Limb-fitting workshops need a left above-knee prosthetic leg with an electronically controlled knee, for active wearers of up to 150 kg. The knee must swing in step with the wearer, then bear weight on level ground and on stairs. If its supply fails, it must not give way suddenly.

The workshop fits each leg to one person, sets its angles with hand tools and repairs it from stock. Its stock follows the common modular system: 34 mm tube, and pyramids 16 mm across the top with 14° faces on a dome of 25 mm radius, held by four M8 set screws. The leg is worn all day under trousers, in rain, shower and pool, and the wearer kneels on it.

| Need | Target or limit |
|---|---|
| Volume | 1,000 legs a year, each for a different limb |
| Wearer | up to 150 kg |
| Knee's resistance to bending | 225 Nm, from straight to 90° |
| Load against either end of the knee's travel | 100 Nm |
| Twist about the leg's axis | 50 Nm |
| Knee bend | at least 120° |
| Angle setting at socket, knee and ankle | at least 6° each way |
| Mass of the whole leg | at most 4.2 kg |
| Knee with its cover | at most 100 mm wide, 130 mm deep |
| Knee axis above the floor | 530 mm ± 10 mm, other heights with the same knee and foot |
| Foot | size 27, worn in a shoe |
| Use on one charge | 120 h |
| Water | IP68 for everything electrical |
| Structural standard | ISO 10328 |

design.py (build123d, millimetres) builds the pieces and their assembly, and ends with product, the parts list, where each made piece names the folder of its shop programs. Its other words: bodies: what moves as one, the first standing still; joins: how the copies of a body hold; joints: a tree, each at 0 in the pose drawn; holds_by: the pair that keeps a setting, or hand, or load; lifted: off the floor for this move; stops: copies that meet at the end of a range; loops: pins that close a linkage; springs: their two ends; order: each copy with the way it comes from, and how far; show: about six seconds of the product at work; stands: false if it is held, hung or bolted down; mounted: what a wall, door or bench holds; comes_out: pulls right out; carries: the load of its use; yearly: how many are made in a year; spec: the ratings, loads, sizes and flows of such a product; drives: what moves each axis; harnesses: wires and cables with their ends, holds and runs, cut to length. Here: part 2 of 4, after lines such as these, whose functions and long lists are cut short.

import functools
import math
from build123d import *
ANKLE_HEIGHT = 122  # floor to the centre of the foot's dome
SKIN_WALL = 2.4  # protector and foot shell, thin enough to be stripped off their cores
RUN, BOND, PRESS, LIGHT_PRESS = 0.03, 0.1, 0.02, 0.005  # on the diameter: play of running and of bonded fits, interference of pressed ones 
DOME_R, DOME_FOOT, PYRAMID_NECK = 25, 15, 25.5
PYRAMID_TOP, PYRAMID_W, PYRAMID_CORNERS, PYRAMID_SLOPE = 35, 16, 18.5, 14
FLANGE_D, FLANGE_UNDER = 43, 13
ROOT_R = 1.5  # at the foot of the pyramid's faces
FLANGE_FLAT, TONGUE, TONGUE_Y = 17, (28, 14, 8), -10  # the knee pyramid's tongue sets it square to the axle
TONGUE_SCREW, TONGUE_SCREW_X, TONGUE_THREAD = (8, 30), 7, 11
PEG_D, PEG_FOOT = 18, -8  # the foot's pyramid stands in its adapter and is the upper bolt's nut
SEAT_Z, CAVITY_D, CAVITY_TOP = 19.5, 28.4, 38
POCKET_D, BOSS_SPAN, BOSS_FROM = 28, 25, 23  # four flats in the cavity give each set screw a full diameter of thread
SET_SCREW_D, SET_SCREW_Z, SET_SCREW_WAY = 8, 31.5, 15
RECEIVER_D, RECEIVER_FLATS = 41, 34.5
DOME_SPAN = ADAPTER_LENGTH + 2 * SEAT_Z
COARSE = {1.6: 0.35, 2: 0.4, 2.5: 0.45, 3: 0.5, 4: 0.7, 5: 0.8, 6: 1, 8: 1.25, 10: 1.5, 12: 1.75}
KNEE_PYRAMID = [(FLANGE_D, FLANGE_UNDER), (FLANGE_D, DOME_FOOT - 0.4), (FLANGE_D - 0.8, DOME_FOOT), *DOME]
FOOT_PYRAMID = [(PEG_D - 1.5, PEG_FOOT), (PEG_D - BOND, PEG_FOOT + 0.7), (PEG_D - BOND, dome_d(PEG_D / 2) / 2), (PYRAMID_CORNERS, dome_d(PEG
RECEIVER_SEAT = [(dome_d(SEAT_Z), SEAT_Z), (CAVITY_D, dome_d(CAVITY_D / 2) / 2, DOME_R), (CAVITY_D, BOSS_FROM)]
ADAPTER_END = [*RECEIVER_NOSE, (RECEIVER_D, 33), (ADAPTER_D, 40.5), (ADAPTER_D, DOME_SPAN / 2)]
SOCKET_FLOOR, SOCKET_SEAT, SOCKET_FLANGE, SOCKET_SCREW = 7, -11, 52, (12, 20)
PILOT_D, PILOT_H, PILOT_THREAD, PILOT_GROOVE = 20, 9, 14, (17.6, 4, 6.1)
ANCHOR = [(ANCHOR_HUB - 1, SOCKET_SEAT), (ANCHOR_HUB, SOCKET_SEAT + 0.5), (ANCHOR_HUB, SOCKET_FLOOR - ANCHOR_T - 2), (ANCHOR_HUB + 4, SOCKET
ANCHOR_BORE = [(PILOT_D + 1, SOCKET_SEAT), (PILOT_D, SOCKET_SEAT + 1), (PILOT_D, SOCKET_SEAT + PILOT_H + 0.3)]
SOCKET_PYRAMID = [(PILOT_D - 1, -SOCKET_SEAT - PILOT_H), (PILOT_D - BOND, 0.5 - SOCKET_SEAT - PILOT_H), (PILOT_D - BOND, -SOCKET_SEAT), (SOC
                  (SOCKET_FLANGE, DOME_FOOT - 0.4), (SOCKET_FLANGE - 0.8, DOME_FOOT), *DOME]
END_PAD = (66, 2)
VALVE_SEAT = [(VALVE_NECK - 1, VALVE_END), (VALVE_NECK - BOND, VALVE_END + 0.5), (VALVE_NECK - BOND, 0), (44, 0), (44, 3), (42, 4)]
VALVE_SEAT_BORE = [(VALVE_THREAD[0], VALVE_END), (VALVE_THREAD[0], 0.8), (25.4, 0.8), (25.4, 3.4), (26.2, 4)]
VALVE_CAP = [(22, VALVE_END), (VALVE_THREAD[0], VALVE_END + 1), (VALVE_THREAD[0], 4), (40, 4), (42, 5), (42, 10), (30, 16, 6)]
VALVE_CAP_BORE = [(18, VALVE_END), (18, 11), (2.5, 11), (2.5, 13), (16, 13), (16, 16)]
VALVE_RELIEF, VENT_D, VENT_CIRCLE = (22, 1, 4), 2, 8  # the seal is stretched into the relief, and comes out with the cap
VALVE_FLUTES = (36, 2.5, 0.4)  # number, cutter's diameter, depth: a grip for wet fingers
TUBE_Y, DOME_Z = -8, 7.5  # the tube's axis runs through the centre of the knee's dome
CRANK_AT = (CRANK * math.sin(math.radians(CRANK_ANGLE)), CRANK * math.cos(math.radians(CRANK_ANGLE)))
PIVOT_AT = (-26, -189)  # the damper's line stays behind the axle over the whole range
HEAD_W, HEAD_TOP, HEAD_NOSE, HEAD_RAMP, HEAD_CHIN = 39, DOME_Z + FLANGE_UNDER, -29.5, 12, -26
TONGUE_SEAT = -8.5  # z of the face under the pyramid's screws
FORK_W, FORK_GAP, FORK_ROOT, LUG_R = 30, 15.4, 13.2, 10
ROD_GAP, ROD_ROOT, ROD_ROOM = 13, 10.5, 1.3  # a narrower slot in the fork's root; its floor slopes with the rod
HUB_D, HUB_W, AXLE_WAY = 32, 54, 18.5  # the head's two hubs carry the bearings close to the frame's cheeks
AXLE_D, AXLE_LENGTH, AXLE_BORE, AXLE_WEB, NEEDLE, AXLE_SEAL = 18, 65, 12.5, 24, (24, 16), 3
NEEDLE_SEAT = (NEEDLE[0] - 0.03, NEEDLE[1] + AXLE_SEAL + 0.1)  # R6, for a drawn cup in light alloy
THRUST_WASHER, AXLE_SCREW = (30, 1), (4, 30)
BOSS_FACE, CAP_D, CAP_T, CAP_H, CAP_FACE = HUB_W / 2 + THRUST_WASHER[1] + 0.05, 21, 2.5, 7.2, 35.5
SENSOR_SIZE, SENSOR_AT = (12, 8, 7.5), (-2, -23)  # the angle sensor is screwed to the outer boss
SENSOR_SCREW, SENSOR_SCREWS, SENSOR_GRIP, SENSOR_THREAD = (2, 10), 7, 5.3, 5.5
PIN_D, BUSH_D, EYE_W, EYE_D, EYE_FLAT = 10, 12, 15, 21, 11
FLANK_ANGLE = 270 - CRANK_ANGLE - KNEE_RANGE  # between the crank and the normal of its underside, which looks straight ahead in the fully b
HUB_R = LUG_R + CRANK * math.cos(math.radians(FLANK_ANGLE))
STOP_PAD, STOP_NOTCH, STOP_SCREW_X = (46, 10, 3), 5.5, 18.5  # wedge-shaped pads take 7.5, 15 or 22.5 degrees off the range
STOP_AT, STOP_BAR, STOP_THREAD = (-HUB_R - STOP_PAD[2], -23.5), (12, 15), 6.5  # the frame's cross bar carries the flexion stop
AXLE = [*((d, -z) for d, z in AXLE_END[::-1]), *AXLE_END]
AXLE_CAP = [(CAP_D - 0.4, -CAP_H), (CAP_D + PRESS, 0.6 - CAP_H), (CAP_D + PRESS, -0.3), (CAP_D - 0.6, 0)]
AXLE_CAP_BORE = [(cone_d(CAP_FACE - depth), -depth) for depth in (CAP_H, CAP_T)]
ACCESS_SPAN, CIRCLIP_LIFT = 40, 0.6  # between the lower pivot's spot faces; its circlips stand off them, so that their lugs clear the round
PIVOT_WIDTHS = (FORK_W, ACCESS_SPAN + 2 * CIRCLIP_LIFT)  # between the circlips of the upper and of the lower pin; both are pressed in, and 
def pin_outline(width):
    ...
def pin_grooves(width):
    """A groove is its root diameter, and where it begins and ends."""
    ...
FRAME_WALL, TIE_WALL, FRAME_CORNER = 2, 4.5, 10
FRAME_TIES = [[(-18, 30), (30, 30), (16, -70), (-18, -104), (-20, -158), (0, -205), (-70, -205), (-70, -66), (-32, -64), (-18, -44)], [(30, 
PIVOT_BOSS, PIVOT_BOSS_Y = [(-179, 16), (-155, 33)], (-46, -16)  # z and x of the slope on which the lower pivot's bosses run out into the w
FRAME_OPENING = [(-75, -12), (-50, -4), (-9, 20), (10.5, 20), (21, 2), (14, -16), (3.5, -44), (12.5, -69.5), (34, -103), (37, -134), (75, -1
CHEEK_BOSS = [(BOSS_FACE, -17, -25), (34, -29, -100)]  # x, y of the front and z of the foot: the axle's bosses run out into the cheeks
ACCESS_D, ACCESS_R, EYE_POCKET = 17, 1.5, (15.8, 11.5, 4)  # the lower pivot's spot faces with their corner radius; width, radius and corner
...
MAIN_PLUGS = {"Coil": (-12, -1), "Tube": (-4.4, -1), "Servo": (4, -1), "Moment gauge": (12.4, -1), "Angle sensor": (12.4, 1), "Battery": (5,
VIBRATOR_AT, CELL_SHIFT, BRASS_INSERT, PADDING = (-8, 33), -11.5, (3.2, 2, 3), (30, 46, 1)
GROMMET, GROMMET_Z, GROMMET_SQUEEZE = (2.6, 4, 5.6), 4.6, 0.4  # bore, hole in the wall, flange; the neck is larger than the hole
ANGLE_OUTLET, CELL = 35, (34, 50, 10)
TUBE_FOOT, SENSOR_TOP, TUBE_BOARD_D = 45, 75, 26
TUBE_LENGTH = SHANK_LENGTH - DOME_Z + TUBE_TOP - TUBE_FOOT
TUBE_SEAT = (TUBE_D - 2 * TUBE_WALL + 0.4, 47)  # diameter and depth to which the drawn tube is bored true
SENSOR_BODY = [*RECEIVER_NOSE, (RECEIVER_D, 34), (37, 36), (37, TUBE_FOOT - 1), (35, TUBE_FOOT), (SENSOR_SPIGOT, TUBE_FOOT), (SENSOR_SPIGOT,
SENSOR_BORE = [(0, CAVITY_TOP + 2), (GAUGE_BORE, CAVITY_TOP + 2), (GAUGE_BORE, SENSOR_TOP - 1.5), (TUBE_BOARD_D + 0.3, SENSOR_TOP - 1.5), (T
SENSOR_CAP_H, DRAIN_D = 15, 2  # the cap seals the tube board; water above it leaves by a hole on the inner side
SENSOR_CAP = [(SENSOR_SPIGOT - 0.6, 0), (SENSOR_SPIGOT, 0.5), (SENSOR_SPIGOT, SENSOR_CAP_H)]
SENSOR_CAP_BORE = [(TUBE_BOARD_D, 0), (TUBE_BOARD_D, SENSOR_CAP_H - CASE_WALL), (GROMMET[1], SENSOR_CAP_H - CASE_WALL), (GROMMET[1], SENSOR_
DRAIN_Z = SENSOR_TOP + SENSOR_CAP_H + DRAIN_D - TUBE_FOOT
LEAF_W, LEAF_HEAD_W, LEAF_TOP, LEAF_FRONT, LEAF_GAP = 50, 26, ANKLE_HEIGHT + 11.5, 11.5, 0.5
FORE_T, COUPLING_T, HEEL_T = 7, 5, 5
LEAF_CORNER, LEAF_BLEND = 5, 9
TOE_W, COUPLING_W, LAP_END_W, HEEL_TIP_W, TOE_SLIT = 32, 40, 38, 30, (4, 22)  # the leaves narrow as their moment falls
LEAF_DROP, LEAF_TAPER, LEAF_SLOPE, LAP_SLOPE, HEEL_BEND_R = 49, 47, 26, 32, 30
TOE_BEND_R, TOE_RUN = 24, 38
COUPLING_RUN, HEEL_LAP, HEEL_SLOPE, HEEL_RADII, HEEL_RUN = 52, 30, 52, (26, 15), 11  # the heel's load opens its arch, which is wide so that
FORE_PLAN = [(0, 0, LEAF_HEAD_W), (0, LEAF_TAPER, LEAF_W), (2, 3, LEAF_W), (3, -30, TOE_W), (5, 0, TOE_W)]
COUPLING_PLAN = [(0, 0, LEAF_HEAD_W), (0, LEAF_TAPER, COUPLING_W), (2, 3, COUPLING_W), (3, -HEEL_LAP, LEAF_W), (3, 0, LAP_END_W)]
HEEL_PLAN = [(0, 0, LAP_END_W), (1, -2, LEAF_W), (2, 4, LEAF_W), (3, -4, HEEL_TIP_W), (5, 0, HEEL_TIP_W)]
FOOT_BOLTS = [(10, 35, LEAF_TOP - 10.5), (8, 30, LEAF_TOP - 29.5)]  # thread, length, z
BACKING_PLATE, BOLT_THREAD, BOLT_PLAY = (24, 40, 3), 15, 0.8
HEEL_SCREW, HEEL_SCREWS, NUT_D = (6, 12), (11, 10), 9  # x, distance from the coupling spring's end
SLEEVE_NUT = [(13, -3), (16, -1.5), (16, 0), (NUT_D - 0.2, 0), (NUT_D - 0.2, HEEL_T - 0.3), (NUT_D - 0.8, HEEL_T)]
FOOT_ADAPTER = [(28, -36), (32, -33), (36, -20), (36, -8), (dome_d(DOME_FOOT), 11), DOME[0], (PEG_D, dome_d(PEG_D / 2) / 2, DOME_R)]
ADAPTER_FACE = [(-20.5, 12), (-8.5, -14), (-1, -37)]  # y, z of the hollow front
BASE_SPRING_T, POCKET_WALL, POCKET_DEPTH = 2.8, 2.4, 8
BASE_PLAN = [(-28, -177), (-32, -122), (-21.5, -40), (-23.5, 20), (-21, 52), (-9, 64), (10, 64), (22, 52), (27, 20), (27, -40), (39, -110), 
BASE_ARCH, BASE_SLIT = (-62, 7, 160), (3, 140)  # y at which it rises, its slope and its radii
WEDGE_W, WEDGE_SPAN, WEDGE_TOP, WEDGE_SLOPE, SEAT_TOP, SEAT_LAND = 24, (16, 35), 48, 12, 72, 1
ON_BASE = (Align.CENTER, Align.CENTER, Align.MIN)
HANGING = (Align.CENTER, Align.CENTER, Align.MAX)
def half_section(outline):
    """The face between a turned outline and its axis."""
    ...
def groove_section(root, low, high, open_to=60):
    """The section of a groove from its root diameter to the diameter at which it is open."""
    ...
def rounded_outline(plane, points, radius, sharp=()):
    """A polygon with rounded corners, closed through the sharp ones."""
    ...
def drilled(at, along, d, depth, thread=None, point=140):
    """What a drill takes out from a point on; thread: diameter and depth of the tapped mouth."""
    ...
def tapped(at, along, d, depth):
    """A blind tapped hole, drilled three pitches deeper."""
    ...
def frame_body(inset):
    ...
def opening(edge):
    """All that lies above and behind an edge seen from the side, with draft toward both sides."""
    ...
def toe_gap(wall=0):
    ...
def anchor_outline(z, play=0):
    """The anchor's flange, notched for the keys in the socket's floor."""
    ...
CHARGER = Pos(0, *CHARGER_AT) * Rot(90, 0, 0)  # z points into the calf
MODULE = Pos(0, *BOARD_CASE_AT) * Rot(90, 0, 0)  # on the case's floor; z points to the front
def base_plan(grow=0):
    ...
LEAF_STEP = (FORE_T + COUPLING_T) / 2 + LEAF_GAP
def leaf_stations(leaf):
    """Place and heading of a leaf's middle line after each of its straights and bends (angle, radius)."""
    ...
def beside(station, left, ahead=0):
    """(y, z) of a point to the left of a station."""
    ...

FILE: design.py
def landed(leaf, radius, run):
    """A leaf carried on straight, and bent so that its tip lies flat on the base spring."""
    at, heading = leaf_stations(leaf)[-1]
    turn = 180 * round(heading / 180) - heading
    drop = at.Y - SKIN_WALL - BASE_SPRING_T - leaf[0] / 2 - radius * (1 - math.cos(math.radians(turn)))
    return *leaf[:3], [*leaf[3], drop / math.sin(math.radians(abs(turn))), (turn, radius), run]


def leaf_plane(leaf, station):
    """On a leaf's middle line at one of its stations: y runs on along the leaf, z to its left."""
    at, heading = leaf_stations(leaf)[station]
    return Plane(Pos(0, at.X, at.Y) * Rot(heading, 0, 0))


# A leaf: thickness, start and heading of its middle line, straights and bends.
FORE_LEAF = landed((FORE_T, (LEAF_FRONT + FORE_T / 2, LEAF_TOP), -90, [LEAF_DROP, (LEAF_SLOPE - 90, HEEL_BEND_R + FORE_T / 2)]), TOE_BEND_R, TOE_RUN)
COUPLING_LEAF = (COUPLING_T, (LEAF_FRONT + FORE_T / 2 + LEAF_STEP, LEAF_TOP), -90, [LEAF_DROP, (LAP_SLOPE - 90, HEEL_BEND_R + FORE_T / 2 + LEAF_STEP), COUPLING_RUN])
LAP = leaf_stations(COUPLING_LEAF)[-1]
HEEL_LEAF = landed((HEEL_T, beside(LAP, (COUPLING_T + HEEL_T) / 2 + LEAF_GAP), LAP_SLOPE, [HEEL_LAP, (-LAP_SLOPE - HEEL_SLOPE, HEEL_RADII[0])]), HEEL_RADII[1], HEEL_RUN)
LAP_SCREWS = [Pos(x, *beside(LAP, -COUPLING_T / 2, -HEEL_SCREWS[1])) * Rot(LAP_SLOPE, 0, 0) for x in (-HEEL_SCREWS[0], HEEL_SCREWS[0])]
LEAVES_BACK = LEAF_FRONT + FORE_T + LEAF_GAP + COUPLING_T


def leaf_section(leaf):
    """A leaf seen from the side."""
    stations = leaf_stations(leaf)
    faces = [[beside(station, side * leaf[0] / 2) for station in stations] for side in (1, -1)]
    with BuildSketch(Plane.YZ) as sketch:
        with BuildLine():
            for points in faces:
                for a, b, (_, heading), step in zip(points, points[1:], stations, leaf[3]):
                    if isinstance(step, tuple):
                        TangentArc(a, b, tangent=Vector(1, 0).rotate(Axis.Z, heading))
                    else:
                        Line(a, b)
            for end in (0, -1):
                Line(faces[0][end], faces[1][end])
        make_face()
    return sketch.sketch


def leaf_marks(leaf):
    """How far along its blank each of a leaf's stations lies."""
    lengths = [math.radians(abs(step[0])) * step[1] if isinstance(step, tuple) else step for step in leaf[3]]
    return [sum(lengths[:k]) for k in range(len(lengths) + 1)]


def leaf_outline(leaf, plan):
    """A leaf's blank, along y."""
    side = [(width / 2, leaf_marks(leaf)[station] + past) for station, past, width in plan]
    with BuildSketch() as sketch:
        Polygon(*side, *((-x, y) for x, y in side[::-1]), align=None)
        fillet(sketch.vertices().sort_by(Axis.Y)[2:-2], LEAF_BLEND)
        for end in (0, -1):
            fillet(sketch.vertices().group_by(Axis.Y)[end], LEAF_CORNER)
    return sketch.sketch


def bent(leaf, blank):
    """A blank laid along a leaf: each straight is extruded, and its end is turned through the next bend."""
    with BuildPart() as part:
        for station, (step, mark) in enumerate(zip(leaf[3], leaf_marks(leaf))):
            plane = leaf_plane(leaf, station)
            if isinstance(step, tuple):
                left = math.copysign(1, step[0])
                revolve(min(part.faces(), key=lambda face: (face.center() - plane.origin).length), Axis(plane.origin + plane.z_dir * left * step[1], (left, 0, 0)), abs(step[0]))
            else:
                with BuildSketch(plane):
                    add(blank.moved(Pos(0, -mark)))
                    Rectangle(2 * LEAF_W, step, align=(Align.CENTER, Align.MIN), mode=Mode.INTERSECT)
                extrude(amount=leaf[0] / 2, both=True)
    return part.part


def bolt_holes():
    """The foot's two bolt holes, from the leaves' upper edge down."""
    with BuildSketch() as sketch:
        for d, _, z in FOOT_BOLTS:
            with Locations((0, z - LEAF_TOP)):
                Circle((d + BOLT_PLAY) / 2)
    return sketch.sketch


def forefoot_blank():
    with BuildSketch() as sketch:
        add(leaf_outline(FORE_LEAF, FORE_PLAN))
        add(bolt_holes(), rotation=180, mode=Mode.SUBTRACT)
        with Locations((0, leaf_marks(FORE_LEAF)[-1])):
            SlotOverall(2 * TOE_SLIT[1], TOE_SLIT[0], rotation=90, mode=Mode.SUBTRACT)
    return sketch.sketch


def lap_holes(y, d):
    with BuildSketch() as sketch:
        with Locations((0, y)), GridLocations(2 * HEEL_SCREWS[0], 0, 2, 1):
            Circle(d / 2)
    return sketch.sketch


def coupling_blank():
    with BuildSketch() as sketch:
        add(leaf_outline(COUPLING_LEAF, COUPLING_PLAN))
        add(bolt_holes(), rotation=180, mode=Mode.SUBTRACT)
        add(lap_holes(leaf_marks(COUPLING_LEAF)[-1] - HEEL_SCREWS[1], 1.1 * HEEL_SCREW[0]), mode=Mode.SUBTRACT)
    return sketch.sketch


def heel_blank():
    with BuildSketch() as sketch:
        add(leaf_outline(HEEL_LEAF, HEEL_PLAN))
        add(lap_holes(HEEL_SCREWS[1], NUT_D), mode=Mode.SUBTRACT)
    return sketch.sketch


def make_forefoot_spring():
    return bent(FORE_LEAF, forefoot_blank())


def make_coupling_spring():
    return bent(COUPLING_LEAF, coupling_blank())


def make_heel_spring():
    return bent(HEEL_LEAF, heel_blank())


def plate_outline():
    with BuildSketch() as sketch:
        RectangleRounded(*BACKING_PLATE[:2], LEAF_CORNER, align=(Align.CENTER, Align.MAX))
        add(bolt_holes(), mode=Mode.SUBTRACT)
    return sketch.sketch


def make_backing_plate():
    with BuildPart() as part:
        extrude(plate_outline(), BACKING_PLATE[2])
    return part.part


def leaf_liner_outline():
    with BuildSketch() as sketch:
        Polygon((-COUPLING_W / 2, -LEAF_TAPER), (COUPLING_W / 2, -LEAF_TAPER), (LEAF_HEAD_W / 2, 0), (-LEAF_HEAD_W / 2, 0), align=None)
        fillet(sketch.vertices().group_by(Axis.Y)[-1], LEAF_CORNER)
        add(bolt_holes(), mode=Mode.SUBTRACT)
    return sketch.sketch


def make_leaf_liner():
    with BuildPart() as part:
        extrude(leaf_liner_outline(), LEAF_GAP)
    return part.part


def lap_liner_outline():
    with BuildSketch() as sketch:
        Polygon((-LAP_END_W / 2, 0), (LAP_END_W / 2, 0), (LEAF_W / 2, HEEL_LAP), (-LEAF_W / 2, HEEL_LAP), align=None)
        fillet(sketch.vertices().group_by(Axis.Y)[0], LEAF_CORNER)
        add(lap_holes(HEEL_SCREWS[1], NUT_D), mode=Mode.SUBTRACT)
    return sketch.sketch


def make_lap_liner():
    """It keeps the heel spring from fretting on the coupling spring."""
    with BuildPart() as part:
        extrude(lap_liner_outline(), LEAF_GAP)
    return part.part


def make_sleeve_nut():
    with BuildPart() as part:
        revolve(half_section(SLEEVE_NUT), Axis.Z)
        Hole(HEEL_SCREW[0] / 2)
    return part.part


def tip_plane(leaf):
    """At the middle of a leaf's free end: y runs back along the leaf, z is up."""
    at, heading = leaf_stations(leaf)[-1]
    back = Vector(0, -1, 0).rotate(Axis.X, heading)
    across = Vector(math.copysign(1, back.Y), 0, 0)
    return Plane((0, at.X, at.Y), x_dir=across, z_dir=across.cross(back))


BASE_LEAF = (BASE_SPRING_T, (-215, SKIN_WALL + BASE_SPRING_T / 2), 0, [215 + BASE_ARCH[0], *[(k * BASE_ARCH[1], BASE_ARCH[2]) for k in (1, -2, 1)], 80])


def tip_plan(width):
    """A leaf's free end, seen from above."""
    with BuildSketch() as sketch:
        RectangleRounded(width, 4 * POCKET_DEPTH, LEAF_CORNER, align=(Align.CENTER, Align.MIN))
    return sketch.sketch


def make_base_spring():
    with BuildPart() as part:
        extrude(leaf_section(BASE_LEAF), 50, both=True)
        extrude(base_plan(), 30, dir=(0, 0, 1), mode=Mode.INTERSECT)
        for leaf, width in ((FORE_LEAF, TOE_W), (HEEL_LEAF, HEEL_TIP_W)):
            with BuildSketch(tip_plane(leaf).offset(leaf[0] / 2 + POCKET_WALL)):
                add(tip_plan(width))
                offset(amount=POCKET_WALL)
                Rectangle(60, 2 * POCKET_DEPTH, mode=Mode.INTERSECT)
            extrude(amount=-16)
            with BuildSketch(tip_plane(leaf)):
                add(tip_plan(width))
                Rectangle(60, 4 * POCKET_DEPTH, mode=Mode.INTERSECT)
            extrude(amount=leaf[0] / 2, both=True, mode=Mode.SUBTRACT)
        split(bisect_by=Plane.XY.offset(SKIN_WALL))
        with BuildSketch():
            with Locations((0, BASE_PLAN[0][1])):
                SlotOverall(2 * BASE_SLIT[1], BASE_SLIT[0], rotation=90)
        extrude(amount=20, mode=Mode.SUBTRACT)
        add(toe_gap(SKIN_WALL + 0.4), mode=Mode.SUBTRACT)
    return part.part


def wedge_seat_at(y):
    """(y, z) on the underside of the wedge's seat."""
    return y, WEDGE_TOP + (y - WEDGE_SPAN[0]) * math.tan(math.radians(WEDGE_SLOPE))


def make_wedge_seat():
    centre, radius = beside(leaf_stations(COUPLING_LEAF)[-2], -COUPLING_LEAF[3][1][1]), COUPLING_LEAF[3][1][1] + COUPLING_T / 2
    front, back = wedge_seat_at(WEDGE_SPAN[0] - 3), wedge_seat_at(WEDGE_SPAN[1])
    with BuildPart() as part:
        with BuildSketch(Plane.YZ):
            Polygon(front, back, (back[0] - 2, back[1] + 10), (centre[0] + math.sqrt(radius**2 - (centre[1] - SEAT_TOP)**2) + SEAT_LAND, SEAT_TOP), (front[0], SEAT_TOP), align=None)
            with Locations(centre):
                Circle(radius, mode=Mode.SUBTRACT)
        extrude(amount=WEDGE_W / 2, both=True)
    return part.part


def make_heel_wedge():
    front, back = (wedge_seat_at(y) for y in WEDGE_SPAN)
    low_front, low_back = (beside(station, HEEL_T / 2) for station in leaf_stations(HEEL_LEAF)[2:4])
    toe = low_back[0] + SEAT_LAND, low_back[1] + 1.5 * SEAT_LAND
    with BuildPart() as part:
        with BuildSketch(Plane.YZ):
            with BuildLine():
                Line(low_front, low_back)
                Line(low_back, toe)
                SagittaArc(toe, back, 3.5)
                Line(back, front)
                SagittaArc(front, low_front, 1.2)
            make_face()
        extrude(amount=WEDGE_W / 2, both=True)
    return part.part


# ---- Pyramids and receivers
PYRAMID_ROOT = PYRAMID_W / 2 - (PYRAMID_TOP - PYRAMID_NECK) * math.tan(math.radians(PYRAMID_SLOPE))


def pyramid_flanks():
    """What is milled off the four sides of a pyramid."""
    with BuildSketch() as flank:
        Polygon((PYRAMID_ROOT, PYRAMID_NECK), (15, PYRAMID_NECK), (15, PYRAMID_TOP), (PYRAMID_W / 2, PYRAMID_TOP), align=None)
        fillet(flank.vertices().sort_by(Axis.X)[0], ROOT_R)
    with BuildPart() as tool:
        with BuildSketch(*[Plane.XZ.rotated((0, 0, 90 * k)) for k in range(4)]):
            add(flank.sketch)
        extrude(amount=12, both=True)
    return tool.part

def tongue_outline(z, play=0):
    with BuildSketch(Plane.XY.offset(z)) as sketch:
        with Locations((0, TONGUE_Y)):
            SlotOverall(TONGUE[0] + play, TONGUE[1] + play)
    return sketch.sketch


def make_knee_pyramid():
    size, foot = TONGUE_SCREW[0], FLANGE_UNDER - TONGUE[2]
    with BuildPart() as part:
        revolve(half_section(KNEE_PYRAMID), Axis.Z)
        add(pyramid_flanks(), mode=Mode.SUBTRACT)
        split(bisect_by=Plane.XZ.offset(-FLANGE_FLAT))
        extrude(tongue_outline(foot), TONGUE[2])
        chamfer(part.faces().sort_by(Axis.Z)[0].edges(), 0.4)
        for x in (TONGUE_SCREW_X, -TONGUE_SCREW_X):
            add(drilled((x, TONGUE_Y, foot), (0, 0, 1), size - COARSE[size], TONGUE_THREAD + 2, (size, TONGUE_THREAD)), mode=Mode.SUBTRACT)
    return part.part


def make_socket_pyramid():
    size = SOCKET_SCREW[0]
    with BuildPart() as part:
        revolve(half_section(SOCKET_PYRAMID), Axis.Z)
        revolve(groove_section(*PILOT_GROOVE), Axis.Z, mode=Mode.SUBTRACT)
        add(pyramid_flanks(), mode=Mode.SUBTRACT)
        add(drilled((0, 0, SOCKET_PYRAMID[0][1]), (0, 0, 1), size - COARSE[size], PILOT_THREAD + 3, (size, PILOT_THREAD)), mode=Mode.SUBTRACT)
    return part.part


def make_foot_pyramid():
    size, _, z = FOOT_BOLTS[0]
    with BuildPart() as part:
        revolve(half_section(FOOT_PYRAMID), Axis.Z)
        add(pyramid_flanks(), mode=Mode.SUBTRACT)
        with Locations(Pos(0, 0, z - ANKLE_HEIGHT) * Rot(90, 0, 0)):
            Hole(size / 2)
    return part.part


def make_foot_adapter():
    (upper, _, upper_z), (lower, _, lower_z) = FOOT_BOLTS
    with BuildPart() as part:
        revolve(half_section(FOOT_ADAPTER), Axis.Z)
        with Locations((0, 0, PEG_FOOT)):
            Cylinder(PEG_D / 2, 40, align=ON_BASE, mode=Mode.SUBTRACT)
        with BuildSketch(Plane.YZ):
            with BuildLine():
                ThreePointArc(*ADAPTER_FACE)
                Polyline(ADAPTER_FACE[-1], (ADAPTER_FACE[0][0], ADAPTER_FACE[-1][1]), ADAPTER_FACE[0])
            make_face()
            with Locations((LEAF_FRONT, LEAF_TOP - ANKLE_HEIGHT)):
                Rectangle(20, 60, align=(Align.MIN, Align.MAX))
        extrude(amount=25, both=True, mode=Mode.SUBTRACT)
        add(drilled((0, LEAF_FRONT, upper_z - ANKLE_HEIGHT), (0, -1, 0), upper + 0.2, LEAF_FRONT), mode=Mode.SUBTRACT)
        add(drilled((0, LEAF_FRONT, lower_z - ANKLE_HEIGHT), (0, -1, 0), lower - COARSE[lower], BOLT_THREAD + 1, (lower, BOLT_THREAD)), mode=Mode.SUBTRACT)
    return part.part


FACE_R = PYRAMID_W / 2 - (PYRAMID_TOP - SET_SCREW_Z) * math.tan(math.radians(PYRAMID_SLOPE))
SCREW_SEATS = [Rot(0, 0, 90 * k) * Pos(FACE_R, 0, SET_SCREW_Z) * Rot(0, 90 + PYRAMID_SLOPE, 0) for k in range(4)]  # on the pyramid's faces, z outward
FAR_END = Pos(0, 0, DOME_SPAN) * Rot(180, 0, 0)


def receiver_pocket():
    """The room in which a pyramid tilts, between the bosses of the set screws."""
    with BuildSketch(Plane.XY.offset(BOSS_FROM)) as sketch:
        Circle(POCKET_D / 2)
        Rectangle(BOSS_SPAN, BOSS_SPAN, mode=Mode.INTERSECT)
        fillet(sketch.vertices(), 4.5)
    return sketch.sketch


def make_double_adapter():
    with BuildPart() as part:
        revolve(half_section(ADAPTER_END), Axis.Z)
        revolve(half_section(RECEIVER_SEAT), Axis.Z, mode=Mode.SUBTRACT)
        extrude(receiver_pocket(), CAVITY_TOP - BOSS_FROM, mode=Mode.SUBTRACT)
        revolve(half_section([(CAVITY_D, CAVITY_TOP), (CAVITY_D, DOME_SPAN / 2)]), Axis.Z, mode=Mode.SUBTRACT)
        Box(RECEIVER_FLATS, RECEIVER_FLATS, 2 * DOME_SPAN, rotation=(0, 0, 45), mode=Mode.INTERSECT)
        mirror(about=Plane.XY.offset(DOME_SPAN / 2))
        with Locations(*SCREW_SEATS, *[FAR_END * seat for seat in SCREW_SEATS]):
            Cylinder(SET_SCREW_D / 2, RECEIVER_D / 2, align=ON_BASE, mode=Mode.SUBTRACT)
    return part.part


def make_sensor_receiver():
    with BuildPart() as part:
        revolve(half_section(SENSOR_BODY), Axis.Z)
        revolve(half_section(RECEIVER_SEAT), Axis.Z, mode=Mode.SUBTRACT)
        extrude(receiver_pocket(), CAVITY_TOP - BOSS_FROM, mode=Mode.SUBTRACT)
        revolve(half_section(SENSOR_BORE), Axis.Z, mode=Mode.SUBTRACT)
        with Locations(*SCREW_SEATS):
            Cylinder(SET_SCREW_D / 2, RECEIVER_D / 2, align=ON_BASE, mode=Mode.SUBTRACT)
    return part.part


def make_sensor_cap():
    with BuildPart() as part:
        revolve(half_section(SENSOR_CAP), Axis.Z)
        revolve(half_section(SENSOR_CAP_BORE), Axis.Z, mode=Mode.SUBTRACT)
    return part.part


def make_tube():
    with BuildPart() as part:
        Cylinder(TUBE_D / 2, TUBE_LENGTH, align=ON_BASE)
        chamfer(part.edges().filter_by(GeomType.CIRCLE), 0.5)
        Hole(TUBE_D / 2 - TUBE_WALL)
        Hole(TUBE_SEAT[0] / 2, TUBE_SEAT[1])
        with Locations(Pos(-TUBE_D / 2, 0, DRAIN_Z) * Rot(0, -90, 0)):
            Hole(DRAIN_D / 2, 2 * TUBE_WALL)
    return part.part


# ---- Socket fittings
def make_anchor():
    size = SOCKET_SCREW[0]
    with BuildPart() as part:
        revolve(half_section(ANCHOR), Axis.Z)
        extrude(anchor_outline(SOCKET_SEAT), 20, mode=Mode.INTERSECT)
        revolve(half_section(ANCHOR_BORE), Axis.Z, mode=Mode.SUBTRACT)
        with Locations((0, 0, SOCKET_FLOOR)):
            CounterSinkHole(size / 2 + 0.5, 1.12 * size, counter_sink_angle=90)
    return part.part


def make_end_pad():
    with BuildPart() as part:
        Cylinder(END_PAD[0] / 2, END_PAD[1], align=ON_BASE)
    return part.part


def make_valve_seat():
    with BuildPart() as part:
        revolve(half_section(VALVE_SEAT), Axis.Z)
        revolve(half_section(VALVE_SEAT_BORE), Axis.Z, mode=Mode.SUBTRACT)
    return part.part


def make_valve_cap():
    with BuildPart() as part:
        revolve(half_section(VALVE_CAP), Axis.Z)
        revolve(groove_section(*VALVE_RELIEF), Axis.Z, mode=Mode.SUBTRACT)
        revolve(half_section(VALVE_CAP_BORE), Axis.Z, mode=Mode.SUBTRACT)
        with PolarLocations(VENT_CIRCLE / 2, 4):
            Hole(VENT_D / 2)
        with PolarLocations((VALVE_CAP[4][0] + VALVE_FLUTES[1]) / 2 - VALVE_FLUTES[2], VALVE_FLUTES[0]):
            Hole(VALVE_FLUTES[1] / 2)
    return part.part


# ---- Knee
SIDES = [Rot(0, 90, 0), Rot(0, -90, 0)]  # z outward along the knee's axis
STOP = Pos(0, *STOP_AT) * Rot(-90, 0, 0)  # z looks at the crank of the fully bent knee
STOP_SCREWS = [Pos(side * STOP_SCREW_X, 0, STOP_PAD[2]) for side in (1, -1)]
SENSOR = Plane((BOSS_FACE, *SENSOR_AT), x_dir=(0, -1, 0), z_dir=(-1, 0, 0)).location  # y up, z toward the head
SENSOR_SEATS = [SENSOR * Pos(side * SENSOR_SCREWS / 2, 0, -SENSOR_GRIP) * Rot(180, 0, 0) for side in (1, -1)]
CHARGER_SEATS = [CHARGER * Pos(side * CHARGER_SCREW_X, 0, CHARGER_H) for side in (1, -1)]
# Place (z into the metal), thread and depth of the frame's tapped holes.
FRAME_THREADS = [*[(MODULE * Pos(x, y, MODULE_SEAT) * Rot(180, 0, 0), MODULE_SCREW[0], MODULE_THREAD) for x, y in MODULE_SCREWS], *[(seat, MODULE_SCREW[0], CHARGER_EAR + 1) for seat in CHARGER_SEATS],
                 *[(STOP * Pos(side * STOP_SCREW_X, 0, 0) * Rot(180, 0, 0), 3, STOP_THREAD) for side in (1, -1)]]


def frame_bosses():
    """What stands inside the frame's wall: the bosses of axle and lower pivot, the cross bar, and the lugs for electronics and charger."""
    with BuildPart() as part:
        for x, front, foot in CHEEK_BOSS:
            with BuildSketch(Plane.YZ.offset(x)):
                Polygon((front, foot), (30, foot), (30, 30), (front, 30), align=None)
        loft()
        (low, near), (high, far) = PIVOT_BOSS
        with BuildSketch(Plane.XZ.offset(-PIVOT_BOSS_Y[1])):
            Polygon((0, low), (0, TUBE_TOP), (far, TUBE_TOP), (far, high), (near, low), align=None)
        extrude(amount=PIVOT_BOSS_Y[1] - PIVOT_BOSS_Y[0])
        with Locations(STOP):
            Box(40, *STOP_BAR, align=(Align.MIN, Align.CENTER, Align.MAX))
        with Locations(*[MODULE * Pos(BOARD_CASE[0] / 2 + 0.5, y, MODULE_SEAT) for x, y in MODULE_SCREWS if x > 0]):
            Box(20, *MODULE_LUG, align=(Align.MIN, Align.CENTER, Align.MAX))
        # A rail under the lid's flange leads the load of kneeling into the cross bar
        seat, lug, bar = BOARD_CASE_AT[0] - MODULE_SEAT, BOARD_CASE_AT[1] + MODULE_SCREWS[-1][1], STOP_AT[0] - STOP_BAR[1]
        with BuildSketch(Plane.YZ.offset(BOARD_CASE[0] / 2 + 0.5)):
            Polygon((seat, lug), (seat, STOP_AT[1] - STOP_BAR[0] / 2), *((bar + 2, STOP_AT[1] + side * STOP_BAR[0] / 2) for side in (-1, 1)), (seat + MODULE_LUG[1], lug), align=None)
        extrude(amount=20)
        with Locations(CHARGER * Pos(CHARGER_D / 2 + 0.3, 0, CHARGER_H)):
            Box(20, 2 * CHARGER_EAR, CHARGER_EAR, align=(Align.MIN, Align.CENTER, Align.MIN))
        mirror(about=Plane.YZ)
    return part.part


def frame_windows():
    """The notch for the electronics, the window for the plugs, and the notch for the charger."""
    with BuildPart() as tool:
        with BuildSketch(Plane(MODULE)):
            with Locations((0, -BOARD_CASE[1] / 2 - 6)):
                RectangleRounded(BOARD_CASE[0] + 1, 120, 4, align=(Align.CENTER, Align.MIN))
            with Locations((0, PLUG_WINDOW_Z - BOARD_CASE_AT[1])):
                RectangleRounded(*PLUG_WINDOW, 10)
        extrude(amount=30)
        with BuildSketch(Plane(CHARGER)):
            with Locations((0, 20)):
                SlotCenterToCenter(40, CHARGER_D + 0.6, rotation=90)
        extrude(amount=12, both=True)
    return tool.part


def damper_room():
    """The pocket for the damper's eye, which drains into the tube, and the bowl in which its lock ring swings."""
    width, radius, corner = EYE_POCKET
    with BuildPart() as bowl:
        with Locations((0, 0, BARREL[0] - LOCK_RING[1] - BOWL_PLAY)):
            Cylinder(LOCK_RING[0] / 2 + BOWL_PLAY, 30, align=ON_BASE)
        fillet(bowl.edges().sort_by(Axis.Z)[0], BOWL_CORNER)
    with BuildPart() as tool:
        with BuildSketch(Plane.YZ):
            with Locations((PIVOT_AT[0] - radius, TUBE_TOP - 0.5)):
                RectangleRounded(30, 36, radius, align=Align.MIN)
        extrude(amount=width / 2, both=True)
        fillet(tool.edges().filter_by(Axis.X, reverse=True), corner)
        for swing in DAMPER_SWING:
            add(Pos(0, *PIVOT_AT) * Rot(swing - DAMPER_TILT, 0, 0) * bowl.part)
    return tool.part


@functools.cache
def frame_outside():
    with BuildPart() as part:
        add(frame_body(0))
        with Locations((0, TUBE_Y, GATE_Z)):
            Box(*GATE_LAND, align=(Align.CENTER, Align.MIN, Align.CENTER))
        add(opening(FRAME_OPENING), mode=Mode.SUBTRACT)
    return part.part


@functools.cache
def frame_room():
    with BuildPart() as room:
        add(frame_body(FRAME_WALL))
        for tie in FRAME_TIES:
            extrude(rounded_outline(Plane.YZ, tie, 6), 40, both=True, mode=Mode.SUBTRACT)
        add(frame_body(TIE_WALL))
        split(bisect_by=Plane.XY.offset(FRAME_FLOOR))
        with Locations((0, TUBE_Y, FRAME_FLOOR)):
            Cylinder(CABLE_WAY / 2, FRAME_FLOOR - FRAME_FOOT, align=HANGING)
        add(frame_bosses(), mode=Mode.SUBTRACT)
        add(damper_room())
        add(frame_windows())
    return room.part


def module_seat():
    with BuildSketch(Plane(MODULE).offset(MODULE_SEAT)) as sketch:
        with Locations((0, -CASE_FLANGE[1] / 2 - 0.5)):
            RectangleRounded(CASE_FLANGE[0] + 1, 110, 4, align=(Align.CENTER, Align.MIN))
    return sketch.sketch


def make_frame():
    with BuildPart() as spot_face:
        Cylinder(ACCESS_D / 2, 20, align=ON_BASE)
        fillet(spot_face.edges().sort_by(Axis.Z)[0], ACCESS_R)
    with BuildPart() as part:
        add(frame_outside())
        revolve(half_section(SLEEVE).moved(Pos(0, TUBE_Y, 0)), Axis((0, TUBE_Y, 0), (0, 0, 1)))
        add(frame_room(), mode=Mode.SUBTRACT)
        revolve(half_section(SLEEVE_BORE).moved(Pos(0, TUBE_Y, 0)), Axis((0, TUBE_Y, 0), (0, 0, 1)), mode=Mode.SUBTRACT)
        with BuildSketch(Plane.XZ):
            with Locations((0, FRAME_FOOT)):
                SlotOverall(2 * (COLLAR_H - 1), SLIT, rotation=90)
        extrude(amount=-SLEEVE_D, mode=Mode.SUBTRACT)
        # Axle and lower pivot, bored in one holding
        for centre, bore in (((0, 0), CAP_D), (PIVOT_AT, PIN_D + PRESS - LIGHT_PRESS)):
            with Locations(Pos(0, *centre) * SIDES[0]):
                Hole(bore / 2)
        with Locations(*[Pos(0, *PIVOT_AT) * side * Pos(0, 0, ACCESS_SPAN / 2) for side in SIDES]):
            add(spot_face.part, mode=Mode.SUBTRACT)
        extrude(module_seat(), 20, mode=Mode.SUBTRACT)
        with BuildSketch(Plane(CHARGER).offset(CHARGER_H)):
            SlotCenterToCenter(2 * CHARGER_SCREW_X, CHARGER_EAR + 2)
        extrude(amount=-12, mode=Mode.SUBTRACT)
        with Locations(*SENSOR_SEATS):
            Cylinder(1.1, SENSOR_GRIP, align=HANGING, mode=Mode.SUBTRACT)
            Cylinder(2.1, 5, align=ON_BASE, mode=Mode.SUBTRACT)
        for place, size, depth in FRAME_THREADS:
            add(tapped(place.position, Plane(place).z_dir, size, depth), mode=Mode.SUBTRACT)
    return part.part


def head_outline():
    """The head seen from the side: seat of the pyramid, nose in front, hub and crank behind."""
    crank = Vector(CRANK_AT)
    under = crank.normalized().rotate(Axis.Z, -FLANK_ANGLE)
    ramp = Vector(HEAD_RAMP, HEAD_TOP)
    over = (ramp - crank).normalized().rotate(Axis.Z, -math.degrees(math.acos(LUG_R / (ramp - crank).length)))
    with BuildSketch(Plane.YZ) as sketch:
        with BuildLine():
            Polyline((HEAD_NOSE, HEAD_TOP - 8), (HEAD_NOSE, HEAD_TOP - 1), (HEAD_NOSE + 1, HEAD_TOP), ramp, crank + over * LUG_R)
            ThreePointArc(crank + over * LUG_R, crank + crank.normalized() * LUG_R, crank + under * LUG_R)
            Polyline(crank + under * LUG_R, under * HUB_R, (0, TONGUE_SEAT), (HEAD_CHIN, TONGUE_SEAT))
            RadiusArc((HEAD_CHIN, TONGUE_SEAT), (HEAD_NOSE, HEAD_TOP - 8), 70)
        make_face()
        fillet(sketch.vertices().sort_by_distance(ramp)[0], 5.2)
        Circle(HUB_D / 2)
        fillet([v for v in sketch.vertices() if math.isclose(math.hypot(v.X, v.Y), HUB_D / 2, abs_tol=0.01)], 5.2)
    return sketch.sketch


def fork_relief():
    """What is taken off both sides of the fork, behind the hubs."""
    with BuildSketch(Plane.YZ) as sketch:
        with Locations((HUB_R, 0)):
            Rectangle(30, 60, align=(Align.MIN, Align.CENTER))
        Circle(HUB_D / 2, mode=Mode.SUBTRACT)
        fillet(sketch.vertices().sort_by_distance((HUB_R, HUB_R))[0], 6.2)
    return sketch.sketch


def rod_room():
    """The lower part of the fork's slot, seen from the side."""
    with BuildSketch(Plane.YZ) as sketch:
        with Locations(Pos(CRANK_AT) * Rot(0, 0, -DAMPER_TILT)):
            Rectangle(ROD_D + 2 * ROD_ROOM, 40, align=(Align.CENTER, Align.MAX))
    return sketch.sketch


def make_knee_head():
    with BuildPart() as part:
        extrude(head_outline(), HEAD_W / 2, both=True)
        for side in (1, -1):
            extrude(fork_relief().moved(Pos(side * FORK_W / 2, 0, 0)), 10, dir=(side, 0, 0), mode=Mode.SUBTRACT)
        Cylinder(HUB_D / 2, HUB_W, rotation=(0, 90, 0))
        with BuildSketch():
            with Locations((0, FORK_ROOT)):
                Rectangle(FORK_GAP, 30, align=(Align.CENTER, Align.MIN))
            with Locations((0, ROD_ROOT)):
                Rectangle(ROD_GAP, 30, align=(Align.CENTER, Align.MIN))
        extrude(amount=30, both=True, mode=Mode.SUBTRACT)
        extrude(rod_room(), ROD_GAP / 2, both=True, mode=Mode.SUBTRACT)
        with Locations(*[side * Pos(0, 0, HUB_W / 2) for side in SIDES]):
            CounterBoreHole(AXLE_WAY / 2, NEEDLE_SEAT[0] / 2, NEEDLE_SEAT[1], HUB_W / 2)
        with Locations(Pos(0, *CRANK_AT) * SIDES[0]):
            Hole(PIN_D / 2)
        # The pyramid's tongue above, the heads of its screws below
        extrude(tongue_outline(HEAD_TOP, BOND).moved(Pos(0, TUBE_Y, 0)), -TONGUE[2] - 0.3, mode=Mode.SUBTRACT)
        extrude(tongue_outline(TONGUE_SEAT).moved(Pos(0, TUBE_Y, 0)), -10, mode=Mode.SUBTRACT)
        with Locations((0, TUBE_Y + TONGUE_Y, 0)), GridLocations(2 * TONGUE_SCREW_X, 0, 2, 1):
            Hole(TONGUE_SCREW[0] / 2 + 0.2)
    return part.part


def make_axle():
    with BuildPart() as part:
        revolve(half_section(AXLE), Axis.Z)
        for side in (1, -1):
            add(drilled((0, 0, side * AXLE_LENGTH / 2), (0, 0, -side), AXLE_BORE, (AXLE_LENGTH - AXLE_WEB) / 2), mode=Mode.SUBTRACT)
        Hole(AXLE_SCREW[0] / 2)
    return part.part


def make_axle_cap():
    with BuildPart() as part:
        revolve(half_section(AXLE_CAP), Axis.Z)
        revolve(half_section(AXLE_CAP_BORE), Axis.Z, mode=Mode.SUBTRACT)
        CounterSinkHole(2.25, 4.5, counter_sink_angle=90)
    return part.part


def make_pivot_pin(width=PIVOT_WIDTHS[0]):
    with BuildPart() as part:
        revolve(half_section(pin_outline(width)), Axis.Z)
        for groove in pin_grooves(width):
            revolve(groove_section(*groove), Axis.Z, mode=Mode.SUBTRACT)
    return part.part


def make_lower_pivot_pin():
    return make_pivot_pin(PIVOT_WIDTHS[1])


def stop_outline():
    """The pad meets both cheeks of the crank; its notch clears the rod's eye."""
    with BuildSketch() as sketch:
        RectangleRounded(*STOP_PAD[:2], 1.5)
        with Locations((0, STOP_PAD[1] / 2)):
            RectangleRounded(EYE_W, 2 * STOP_NOTCH, 1.5, mode=Mode.SUBTRACT)
    return sketch.sketch


def make_flexion_stop():
    with BuildPart() as part:
        extrude(stop_outline(), STOP_PAD[2])
        with Locations(*STOP_SCREWS):
            CounterSinkHole(1.7, 3.35, counter_sink_angle=90)
    return part.part


def collar_outline():
    """Both ears run out into the ring on tangent shoulders."""
    corner = Vector(COLLAR_EAR)
    foot = corner.normalized().rotate(Axis.Z, -math.degrees(math.acos(COLLAR_D / 2 / corner.length))) * (COLLAR_D / 2)
    with BuildSketch() as sketch:
        Circle(COLLAR_D / 2)
        Polygon((foot.X, foot.Y), (corner.X, corner.Y), (-corner.X, corner.Y), (-foot.X, foot.Y), align=None)
        fillet(sketch.vertices().group_by(Axis.Y)[-1], 3)
    return sketch.sketch


def make_tube_clamp():
    y, heights = COLLAR_SCREWS
    with BuildPart() as part:
        extrude(collar_outline(), COLLAR_H)
        Hole(SLEEVE_D / 2)
        Box(SLIT, 30, COLLAR_H, align=(Align.CENTER, Align.MIN, Align.MIN), mode=Mode.SUBTRACT)
        with Locations(*[Pos(COLLAR_EAR[0], y, z) * SIDES[0] for z in heights]):
            CounterBoreHole(2.75, CLAMP_HEAD_ROOM[0] / 2, 0.001, COLLAR_EAR[0])
            Hole(CLAMP_SCREW[0] / 2)
    return part.part


# ---- Damper
def barrel_outline(with_block=False):
    """The barrel with the rib that holds the gallery, and behind it the valve block."""
    rib = Vector(GALLERY_AT)
    spread = math.degrees(math.acos((BARREL_D / 2 - RIB_R) / rib.length))
    a, b = (rib.normalized().rotate(Axis.Z, turn) for turn in (-spread, spread))
    with BuildSketch() as sketch:
        with BuildLine():
            ThreePointArc(b * BARREL_D / 2, -rib.normalized() * BARREL_D / 2, a * BARREL_D / 2)
            Line(a * BARREL_D / 2, rib + a * RIB_R)
            ThreePointArc(rib + a * RIB_R, rib + rib.normalized() * RIB_R, rib + b * RIB_R)
            Line(rib + b * RIB_R, b * BARREL_D / 2)
        make_face()
        if with_block:
            Rectangle(BARREL_D, BLOCK_BACK, align=(Align.CENTER, Align.MIN))
            fillet(sketch.vertices().group_by(Axis.Y)[-1], 2.5)
    return sketch.sketch

def make_cylinder():
    with BuildPart() as part:
        with Locations((0, 0, BARREL[0])):
            Cylinder(BARREL_D / 2, BLOCK[0] - BARREL[0], align=ON_BASE)
        extrude(barrel_outline(True).moved(Pos(0, 0, BLOCK[0])), BLOCK[1] - BLOCK[0], dir=(0, 0, 1))
        extrude(barrel_outline().moved(Pos(0, 0, BLOCK[1])), BARREL[1] - BLOCK[1], dir=(0, 0, 1))
        revolve(half_section([*((d, BARREL[0] + depth) for d, depth in MOUTH), (BORE_D, BULKHEAD[0])]), Axis.Z, mode=Mode.SUBTRACT)
        revolve(half_section([(BORE_D, BULKHEAD[1]), *TRANSFER_RELIEF, *((d, BARREL[1] - depth) for d, depth in MOUTH[::-1])]), Axis.Z, mode=Mode.SUBTRACT)
        # Gallery from the rod side, plugged at both ends
        with Locations(Pos(Vector(GALLERY_AT).normalized() * TRANSFER_SLOT[1]) * Pos(0, 0, TRANSFER_SLOT[2])):
            Cylinder(TRANSFER_SLOT[0] / 2, TRANSFER_SLOT[3], align=ON_BASE, mode=Mode.SUBTRACT)
        for z, way in ((BARREL[1], -1), (BLOCK[0], 1)):
            add(drilled((*GALLERY_AT, z), (0, 0, way), GALLERY_D, 60, (6, PLUG_THREAD)), mode=Mode.SUBTRACT)
        # Valve bores, their ports and their returns to the compensator
        for x, z, end in PASSAGES:
            add(drilled((x, BLOCK_BACK, z), (0, -1, 0), PASSAGE_D, BLOCK_BACK - end, (5, PLUG_THREAD)), mode=Mode.SUBTRACT)
        for x in (SPOOL_X, -SPOOL_X):
            add(drilled((x, SPOOL_Y, BLOCK[1]), (0, 0, -1), SPOOL_D - 0.2, BLOCK[1] - SPOOL_FLOOR, (SPOOL_D, SPOOL_SEAT), 180), mode=Mode.SUBTRACT)
            add(drilled((x, SPOOL_Y, BLOCK[1]), (0, 0, -1), SPOOL_GLAND_D, SPOOL_GLAND_H, point=180), mode=Mode.SUBTRACT)
        for x, top in CHECK_BORES:
            add(drilled((x, 0, BULKHEAD[0]), (0, 0, 1), CHECK_VALVE[0] - CHECK_VALVE[1], top - BULKHEAD[0], (CHECK_VALVE[0], CHECK_THREAD)), mode=Mode.SUBTRACT)
        add(drilled((0, RELIEF_Y, BULKHEAD[0]), (0, 0, 1), RELIEF_VALVE[0] - RELIEF_VALVE[1], BULKHEAD[1] - BULKHEAD[0] + 1, (RELIEF_VALVE[0], RELIEF_THREAD)), mode=Mode.SUBTRACT)
        with Locations((0, LEAD_WAY[0], BLOCK[1])):
            Hole(LEAD_WAY[1] / 2)
        for x, y, size in SERVO_HOLES:
            add(tapped((x, y, BLOCK[1]), (0, 0, -1), size, SERVO_THREAD), mode=Mode.SUBTRACT)
    return part.part


def make_gland():
    with BuildPart() as part:
        revolve(half_section(GLAND), Axis.Z)
        revolve(half_section(GLAND_BORE), Axis.Z, mode=Mode.SUBTRACT)
        revolve(groove_section(*ROD_GROOVE, open_to=ROD_D), Axis.Z, mode=Mode.SUBTRACT)
        for groove in GLAND_GROOVES:
            revolve(groove_section(*groove), Axis.Z, mode=Mode.SUBTRACT)
        for side in (1, -1):
            add(drilled((side * WRENCH_HOLES[1] / 2, 0, GLAND[-1][1]), (0, 0, -1), WRENCH_HOLES[0], WRENCH_HOLES[2], point=118), mode=Mode.SUBTRACT)
    return part.part


def eye_flats(height):
    with BuildSketch(Plane.XZ) as sketch:
        with GridLocations(EYE_W + 10, 0, 2, 1):
            Rectangle(10, 2 * height)
    return sketch.sketch


def make_piston_rod():
    with BuildPart() as part:
        revolve(half_section(ROD), Axis.Z)
        with BuildSketch(Plane.XZ):
            with Locations((ROD_NECK / 2 + ROD_RELIEF, ROD_SHOULDER - ROD_RELIEF / 2)):
                SlotOverall(2 * ROD_RELIEF, ROD_RELIEF)
        revolve(axis=Axis.Z, mode=Mode.SUBTRACT)
        extrude(eye_flats(EYE_FLAT), EYE_D, both=True, mode=Mode.SUBTRACT)
        with Locations(SIDES[0]):
            Hole(BUSH_D / 2)
    return part.part


def make_end_cap():
    with BuildPart() as part:
        revolve(half_section(END_CAP), Axis.Z)
        revolve(groove_section(*END_CAP_GROOVE), Axis.Z, mode=Mode.SUBTRACT)
        with Locations((0, 0, SPRING_FLOOR)):
            Cylinder(SPRING_POCKET / 2, 20, align=ON_BASE, mode=Mode.SUBTRACT)
        extrude(eye_flats(EYE_FLAT), EYE_D, both=True, mode=Mode.SUBTRACT)
        with Locations(SIDES[0]):
            Hole(BUSH_D / 2)
    return part.part


def make_lock_ring():
    count, cutter, depth = RING_NOTCHES
    with BuildPart() as part:
        Cylinder(LOCK_RING[0] / 2, LOCK_RING[1], align=ON_BASE)
        chamfer(part.edges().sort_by(Axis.Z)[0], LOCK_RING[2])
        Hole(CAP_THREAD[0] / 2)
        with PolarLocations((LOCK_RING[0] + cutter) / 2 - depth, count):
            Hole(cutter / 2)
    return part.part


def make_piston():
    pin, spacing, depth = PISTON_WRENCH_HOLES
    with BuildPart() as part:
        revolve(half_section(PISTON), Axis.Z)
        revolve(groove_section(*PISTON_GROOVE), Axis.Z, mode=Mode.SUBTRACT)
        with Locations((0, 0, PISTON_H)):
            CounterSinkHole(ROD_THREAD[0] / 2, PISTON_COUNTERSINK / 2, counter_sink_angle=90)
        for side in (1, -1):
            add(drilled((side * spacing / 2, 0, 0), (0, 0, 1), pin, depth, point=118), mode=Mode.SUBTRACT)
    return part.part


def make_compensator_piston():
    with BuildPart() as part:
        revolve(half_section(COMPENSATOR), Axis.Z)
        revolve(groove_section(*COMPENSATOR_GROOVE), Axis.Z, mode=Mode.SUBTRACT)
        Hole(SPRING_POCKET / 2, COMPENSATOR_POCKET)
    return part.part


def make_compensator_spring():
    return ring(SPRING["outer"], SPRING["outer"] - 2 * SPRING["wire"], SPRING["fitted_length"])


def make_extension_bumper():
    return ring(BUMPER[0], ROD_D, BUMPER[1])


def make_valve_spool():
    """Oil enters by the metering hole, from 52 to 79 degrees only by the tapering notch behind it, and leaves through the hollow tip.

    The balance groove leads the port's pressure to the far side as well; the drain groove keeps it from the seal.
    """
    with BuildPart() as part:
        revolve(half_section(SPOOL), Axis.Z)
        for groove in (DRAIN_GROOVE, BALANCE_GROOVE):
            revolve(groove_section(*groove), Axis.Z, mode=Mode.SUBTRACT)
        for bore in SPOOL_BORES:
            add(drilled((0, 0, SPOOL[0][1]), (0, 0, 1), *bore), mode=Mode.SUBTRACT)
        for d, z in CROSS_HOLES:
            with Locations(Pos(0, 0, z) * Rot(90, 0, 0)):
                Hole(d / 2)
        with Locations((0, 0, CROSS_HOLES[0][1])), PolarLocations(SPOOL_D / 2, 2, 90 - METERING_NOTCH[2]):
            Box(2 * METERING_NOTCH[1], SPOOL_D, METERING_NOTCH[0], mode=Mode.SUBTRACT)
        with Locations((0, DRIVE_FLAT, COUPLING_Z)):
            Box(SPOOL_D, STEM_D, STEM_H, align=(Align.CENTER, Align.MIN, Align.MIN), mode=Mode.SUBTRACT)
    return part.part


def coupling_bore():
    with BuildSketch() as sketch:
        Circle((STEM_D + RUN) / 2)
        with Locations((0, DRIVE_FLAT + RUN / 2)):
            Rectangle(STEM_D, STEM_D, align=(Align.CENTER, Align.MIN), mode=Mode.SUBTRACT)
    return sketch.sketch


def make_spool_coupling():
    with BuildPart() as part:
        Cylinder(SPOOL_COUPLING[0] / 2, SPOOL_COUPLING[1], align=ON_BASE)
        extrude(coupling_bore(), SPOOL_COUPLING[1], mode=Mode.SUBTRACT)
    return part.part


def make_spool_gland():
    with BuildPart() as part:
        revolve(half_section(SPOOL_GLAND), Axis.Z)
        revolve(half_section(SPOOL_GLAND_BORE), Axis.Z, mode=Mode.SUBTRACT)
    return part.part


def retainer_outline():
    with BuildSketch() as sketch:
        RectangleRounded(*RETAINER[:2], 1)
        Rectangle(2 * SPOOL_X, CARRIER_DECK[1] / 2, align=(Align.CENTER, Align.MIN))
    return sketch.sketch


def make_spool_retainer():
    with BuildPart() as part:
        extrude(retainer_outline(), RETAINER[2])
        with BuildSketch(Plane.XY.offset(RETAINER_FLOOR)):
            with Locations((0, RETAINER[1] / 2)), GridLocations(2 * SPOOL_X, 0, 2, 1):
                SlotCenterToCenter(RETAINER[1], MAGNET_POCKET, rotation=90)
        extrude(amount=RETAINER[2], mode=Mode.SUBTRACT)
        with GridLocations(2 * SPOOL_X, 0, 2, 1):
            Hole(STEM_D / 2 + 0.15)
        with Locations(*[(0, y) for y in CARRIER_SCREWS]):
            Hole(1.1)
        add(tapped(BOARD_SEATS[0], (0, -1, 0), *BOARD_THREAD), mode=Mode.SUBTRACT)
    return part.part


def make_motor_carrier():
    width, depth, thick = CARRIER_DECK
    with BuildPart() as part:
        Box(CARRIER_LEG[0], depth, CARRIER_LEG[1], align=ON_BASE)
        with Locations((0, 0, CARRIER_LEG[1])):
            Box(width, depth, thick, align=ON_BASE)
        with GridLocations(2 * SPOOL_X, 0, 2, 1):
            Hole(2.05)
        with GridLocations(2 * SPOOL_X, MOTOR_SCREWS, 2, 2):
            Hole(0.9)
        with Locations(*[(0, y) for y in CARRIER_SCREWS]):
            Hole(1.1)
        add(tapped(BOARD_SEATS[1], (0, -1, 0), *BOARD_THREAD), mode=Mode.SUBTRACT)
    return part.part


# ---- Cases and boards
def drafted_block(width, depth, low, high, inset=0):
    """A block with round corners that narrows from z = 0 on by the cases' draft."""
    with BuildPart() as block:
        for z in (low, high):
            less = inset + abs(z) * math.tan(math.radians(CASE_DRAFT))
            with BuildSketch(Plane.XY.offset(z)):
                RectangleRounded(width - 2 * less, depth - 2 * less, 2.5 - less)
        loft()
    return block.part


def cup(width, depth, height):
    """A moulded cup with its rim on z = 0 and its floor on top."""
    with BuildPart() as part:
        add(drafted_block(width, depth, 0, height))
        add(drafted_block(width, depth, 0, height - CASE_WALL, CASE_WALL), mode=Mode.SUBTRACT)
        for level, radius in ((height - CASE_WALL, 0.4), (height, CASE_WALL)):
            fillet(part.edges().filter_by_position(Axis.Z, level - 0.01, level + 0.01), radius)
    return part.part


def make_servo_case():
    with BuildPart() as part:
        add(cup(*SERVO_CASE))
        with BuildSketch():
            with Locations(*[(side * SERVO_EARS[0], SERVO_EARS[1] - SERVO_CASE_Y) for side in (1, -1)]):
                Circle(2.6)
                Rectangle(4.6, 3.8, align=(Align.CENTER, Align.MIN))
                Circle(1.4, mode=Mode.SUBTRACT)
        extrude(amount=EAR_T)
    return part.part


def case_flange():
    with BuildSketch() as sketch:
        RectangleRounded(*CASE_FLANGE, 4)
        RectangleRounded(BOARD_CASE[0] - CASE_WALL, BOARD_CASE[1] - CASE_WALL, 2, mode=Mode.SUBTRACT)
        with Locations(*MODULE_SCREWS):
            Circle(1.4, mode=Mode.SUBTRACT)
    return sketch.sketch


def gasket_outline(play=0):
    width, length = (size - 2 * CASE_WALL for size in BOARD_CASE[:2])
    with BuildSketch() as sketch:
        RectangleRounded(width + 2 * (GASKET[0] + play), length + 2 * (GASKET[0] + play), GASKET_R + GASKET[0])
        RectangleRounded(width - 2 * play, length - 2 * play, GASKET_R, mode=Mode.SUBTRACT)
    return sketch.sketch


def board_case_moulding():
    floor = BOARD_CASE[2] - CASE_WALL
    with BuildPart() as part:
        add(cup(*BOARD_CASE))
        extrude(case_flange(), FLANGE_T + GASKET_SEAT)
        extrude(gasket_outline(0.2), GASKET_SEAT, mode=Mode.SUBTRACT)
        with Locations(*[(-x, y, BOARD_CASE[2] - BOSS_TOP) for x, y in MAIN_BOARD_HOLES]):
            Cone(2.6, 2.7, BOSS_TOP - CASE_WALL, align=ON_BASE)
            Cylinder(BRASS_INSERT[0] / 2, floor - BOARD_CASE[2] + BOSS_TOP + 0.4, align=ON_BASE, mode=Mode.SUBTRACT)
    return part.part


# In the module's frame, with z outward: four leads leave by the lower wall, the angle sensor's by the floor.
OUTLETS = [*[Pos(x, 0.66 - BOARD_CASE[1] / 2, GROMMET_Z) * Rot(90, 0, 0) for x, end in MAIN_PLUGS.values() if end < 0], Pos(MAIN_PLUGS["Angle sensor"][0], ANGLE_OUTLET, CASE_WALL / 2) * Rot(180, 0, 0)]
CASE_RIM = Pos(0, 0, BOARD_CASE[2]) * Rot(0, 180, 0)


def make_board_case():
    with BuildPart() as part:
        add(board_case_moulding())
        with Locations(*[CASE_RIM * outlet for outlet in OUTLETS]):
            Hole(GROMMET[1] / 2, 3)
    return part.part


def lid_outline(wall=0):
    with BuildSketch() as sketch:
        RectangleRounded(*(size - 2 * CASE_WALL + 2 * wall for size in BOARD_CASE[:2]), LID_CORNER + wall)
    return sketch.sketch


def make_board_lid():
    with BuildPart() as part:
        extrude(lid_outline(LID_WALL), LID_H)
        chamfer(part.faces().sort_by(Axis.Z)[-1].edges(), LID_BEVEL)
        with BuildSketch():
            RectangleRounded(*CASE_FLANGE, 4)
        extrude(amount=LID_FLANGE)
        extrude(lid_outline(), LID_H - LID_FACE, mode=Mode.SUBTRACT)
        fillet(part.faces().filter_by(Axis.Z).sort_by(Axis.Z)[-2].edges(), LID_COVE)
        with Locations(*MODULE_SCREWS):
            Hole(1.4)
    return part.part


def make_gasket():
    with BuildPart() as part:
        extrude(gasket_outline(), GASKET[1])
    return part.part


def make_padding():
    with BuildPart() as part:
        Box(*PADDING, align=ON_BASE)
    return part.part


def make_charging_cover():
    with BuildPart() as part:
        revolve(half_section([(CHARGER_D - 0.2, 0), (CHARGER_D, CHARGER_H)]), Axis.Z)
        with BuildSketch(Plane.XY.offset(CHARGER_H)):
            SlotCenterToCenter(2 * CHARGER_SCREW_X, CHARGER_EAR)
            with GridLocations(2 * CHARGER_SCREW_X, 0, 2, 1):
                Circle(1.4, mode=Mode.SUBTRACT)
        extrude(amount=-EAR_T)
        revolve(half_section([(COIL[0] + 0.3, CASE_WALL), (COIL[0] + 0.4, CHARGER_H)]), Axis.Z, mode=Mode.SUBTRACT)
    return part.part


def make_main_board():
    with BuildPart() as part:
        Box(*MAIN_BOARD, BOARD_T, align=ON_BASE)
        with Locations(*MAIN_BOARD_HOLES):
            Hole(BOARD_HOLE / 2)
    return part.part


def servo_board_outline():
    with BuildSketch() as sketch:
        Rectangle(*SERVO_BOARD)
        with Locations((0, SERVO_BOARD[1] / 2)):
            Rectangle(*STORE_TAB, align=(Align.CENTER, Align.MIN))
        fillet(sketch.vertices().sort_by_distance((0, SERVO_BOARD[1] / 2))[:2], 1)
    return sketch.sketch


def make_servo_board():
    with BuildPart() as part:
        extrude(servo_board_outline(), BOARD_T)
        with Locations(*[(0, y) for y in SERVO_BOARD_HOLES]):
            Hole(BOARD_HOLE / 2)
    return part.part


def make_tube_board():
    with BuildPart() as part:
        Cylinder(TUBE_BOARD_D / 2, BOARD_T, align=ON_BASE)
    return part.part


# ---- Bought parts
def ring(outside, bore, height):
    with BuildPart() as part:
        Cylinder(outside / 2, height, align=ON_BASE)
        if bore:
            Hole(bore / 2)
    return part.part


def o_ring(bore, cord):
    with BuildPart() as part:
        Torus((bore + cord) / 2, cord / 2)
    return part.part


def screw(d, length, head, key):
    """A shank below z = 0, the head's turned outline, and a hexagon socket."""
    outline = [(0.85 * d, -length), (d, 0.075 * d - length), *head]
    with BuildPart() as part:
        revolve(half_section(outline), Axis.Z)
        with BuildSketch(Plane.XY.offset(outline[-1][1])):
            RegularPolygon(key / 2, 6, major_radius=False)
        extrude(amount=-0.5 * d, mode=Mode.SUBTRACT)
    return part.part


def cap_screw(d, length):
    head, key = {1.6: (3, 1.5), 2: (3.8, 1.5), 2.5: (4.5, 2), 5: (8.5, 4), 8: (13, 6)}[d]
    return screw(d, length, [(d, 0), (head, 0), (head, d)], key)


def countersunk_screw(d, length):
    return screw(d, length, [(d, -0.62 * d), (2.24 * d, 0)], 0.6 * d)
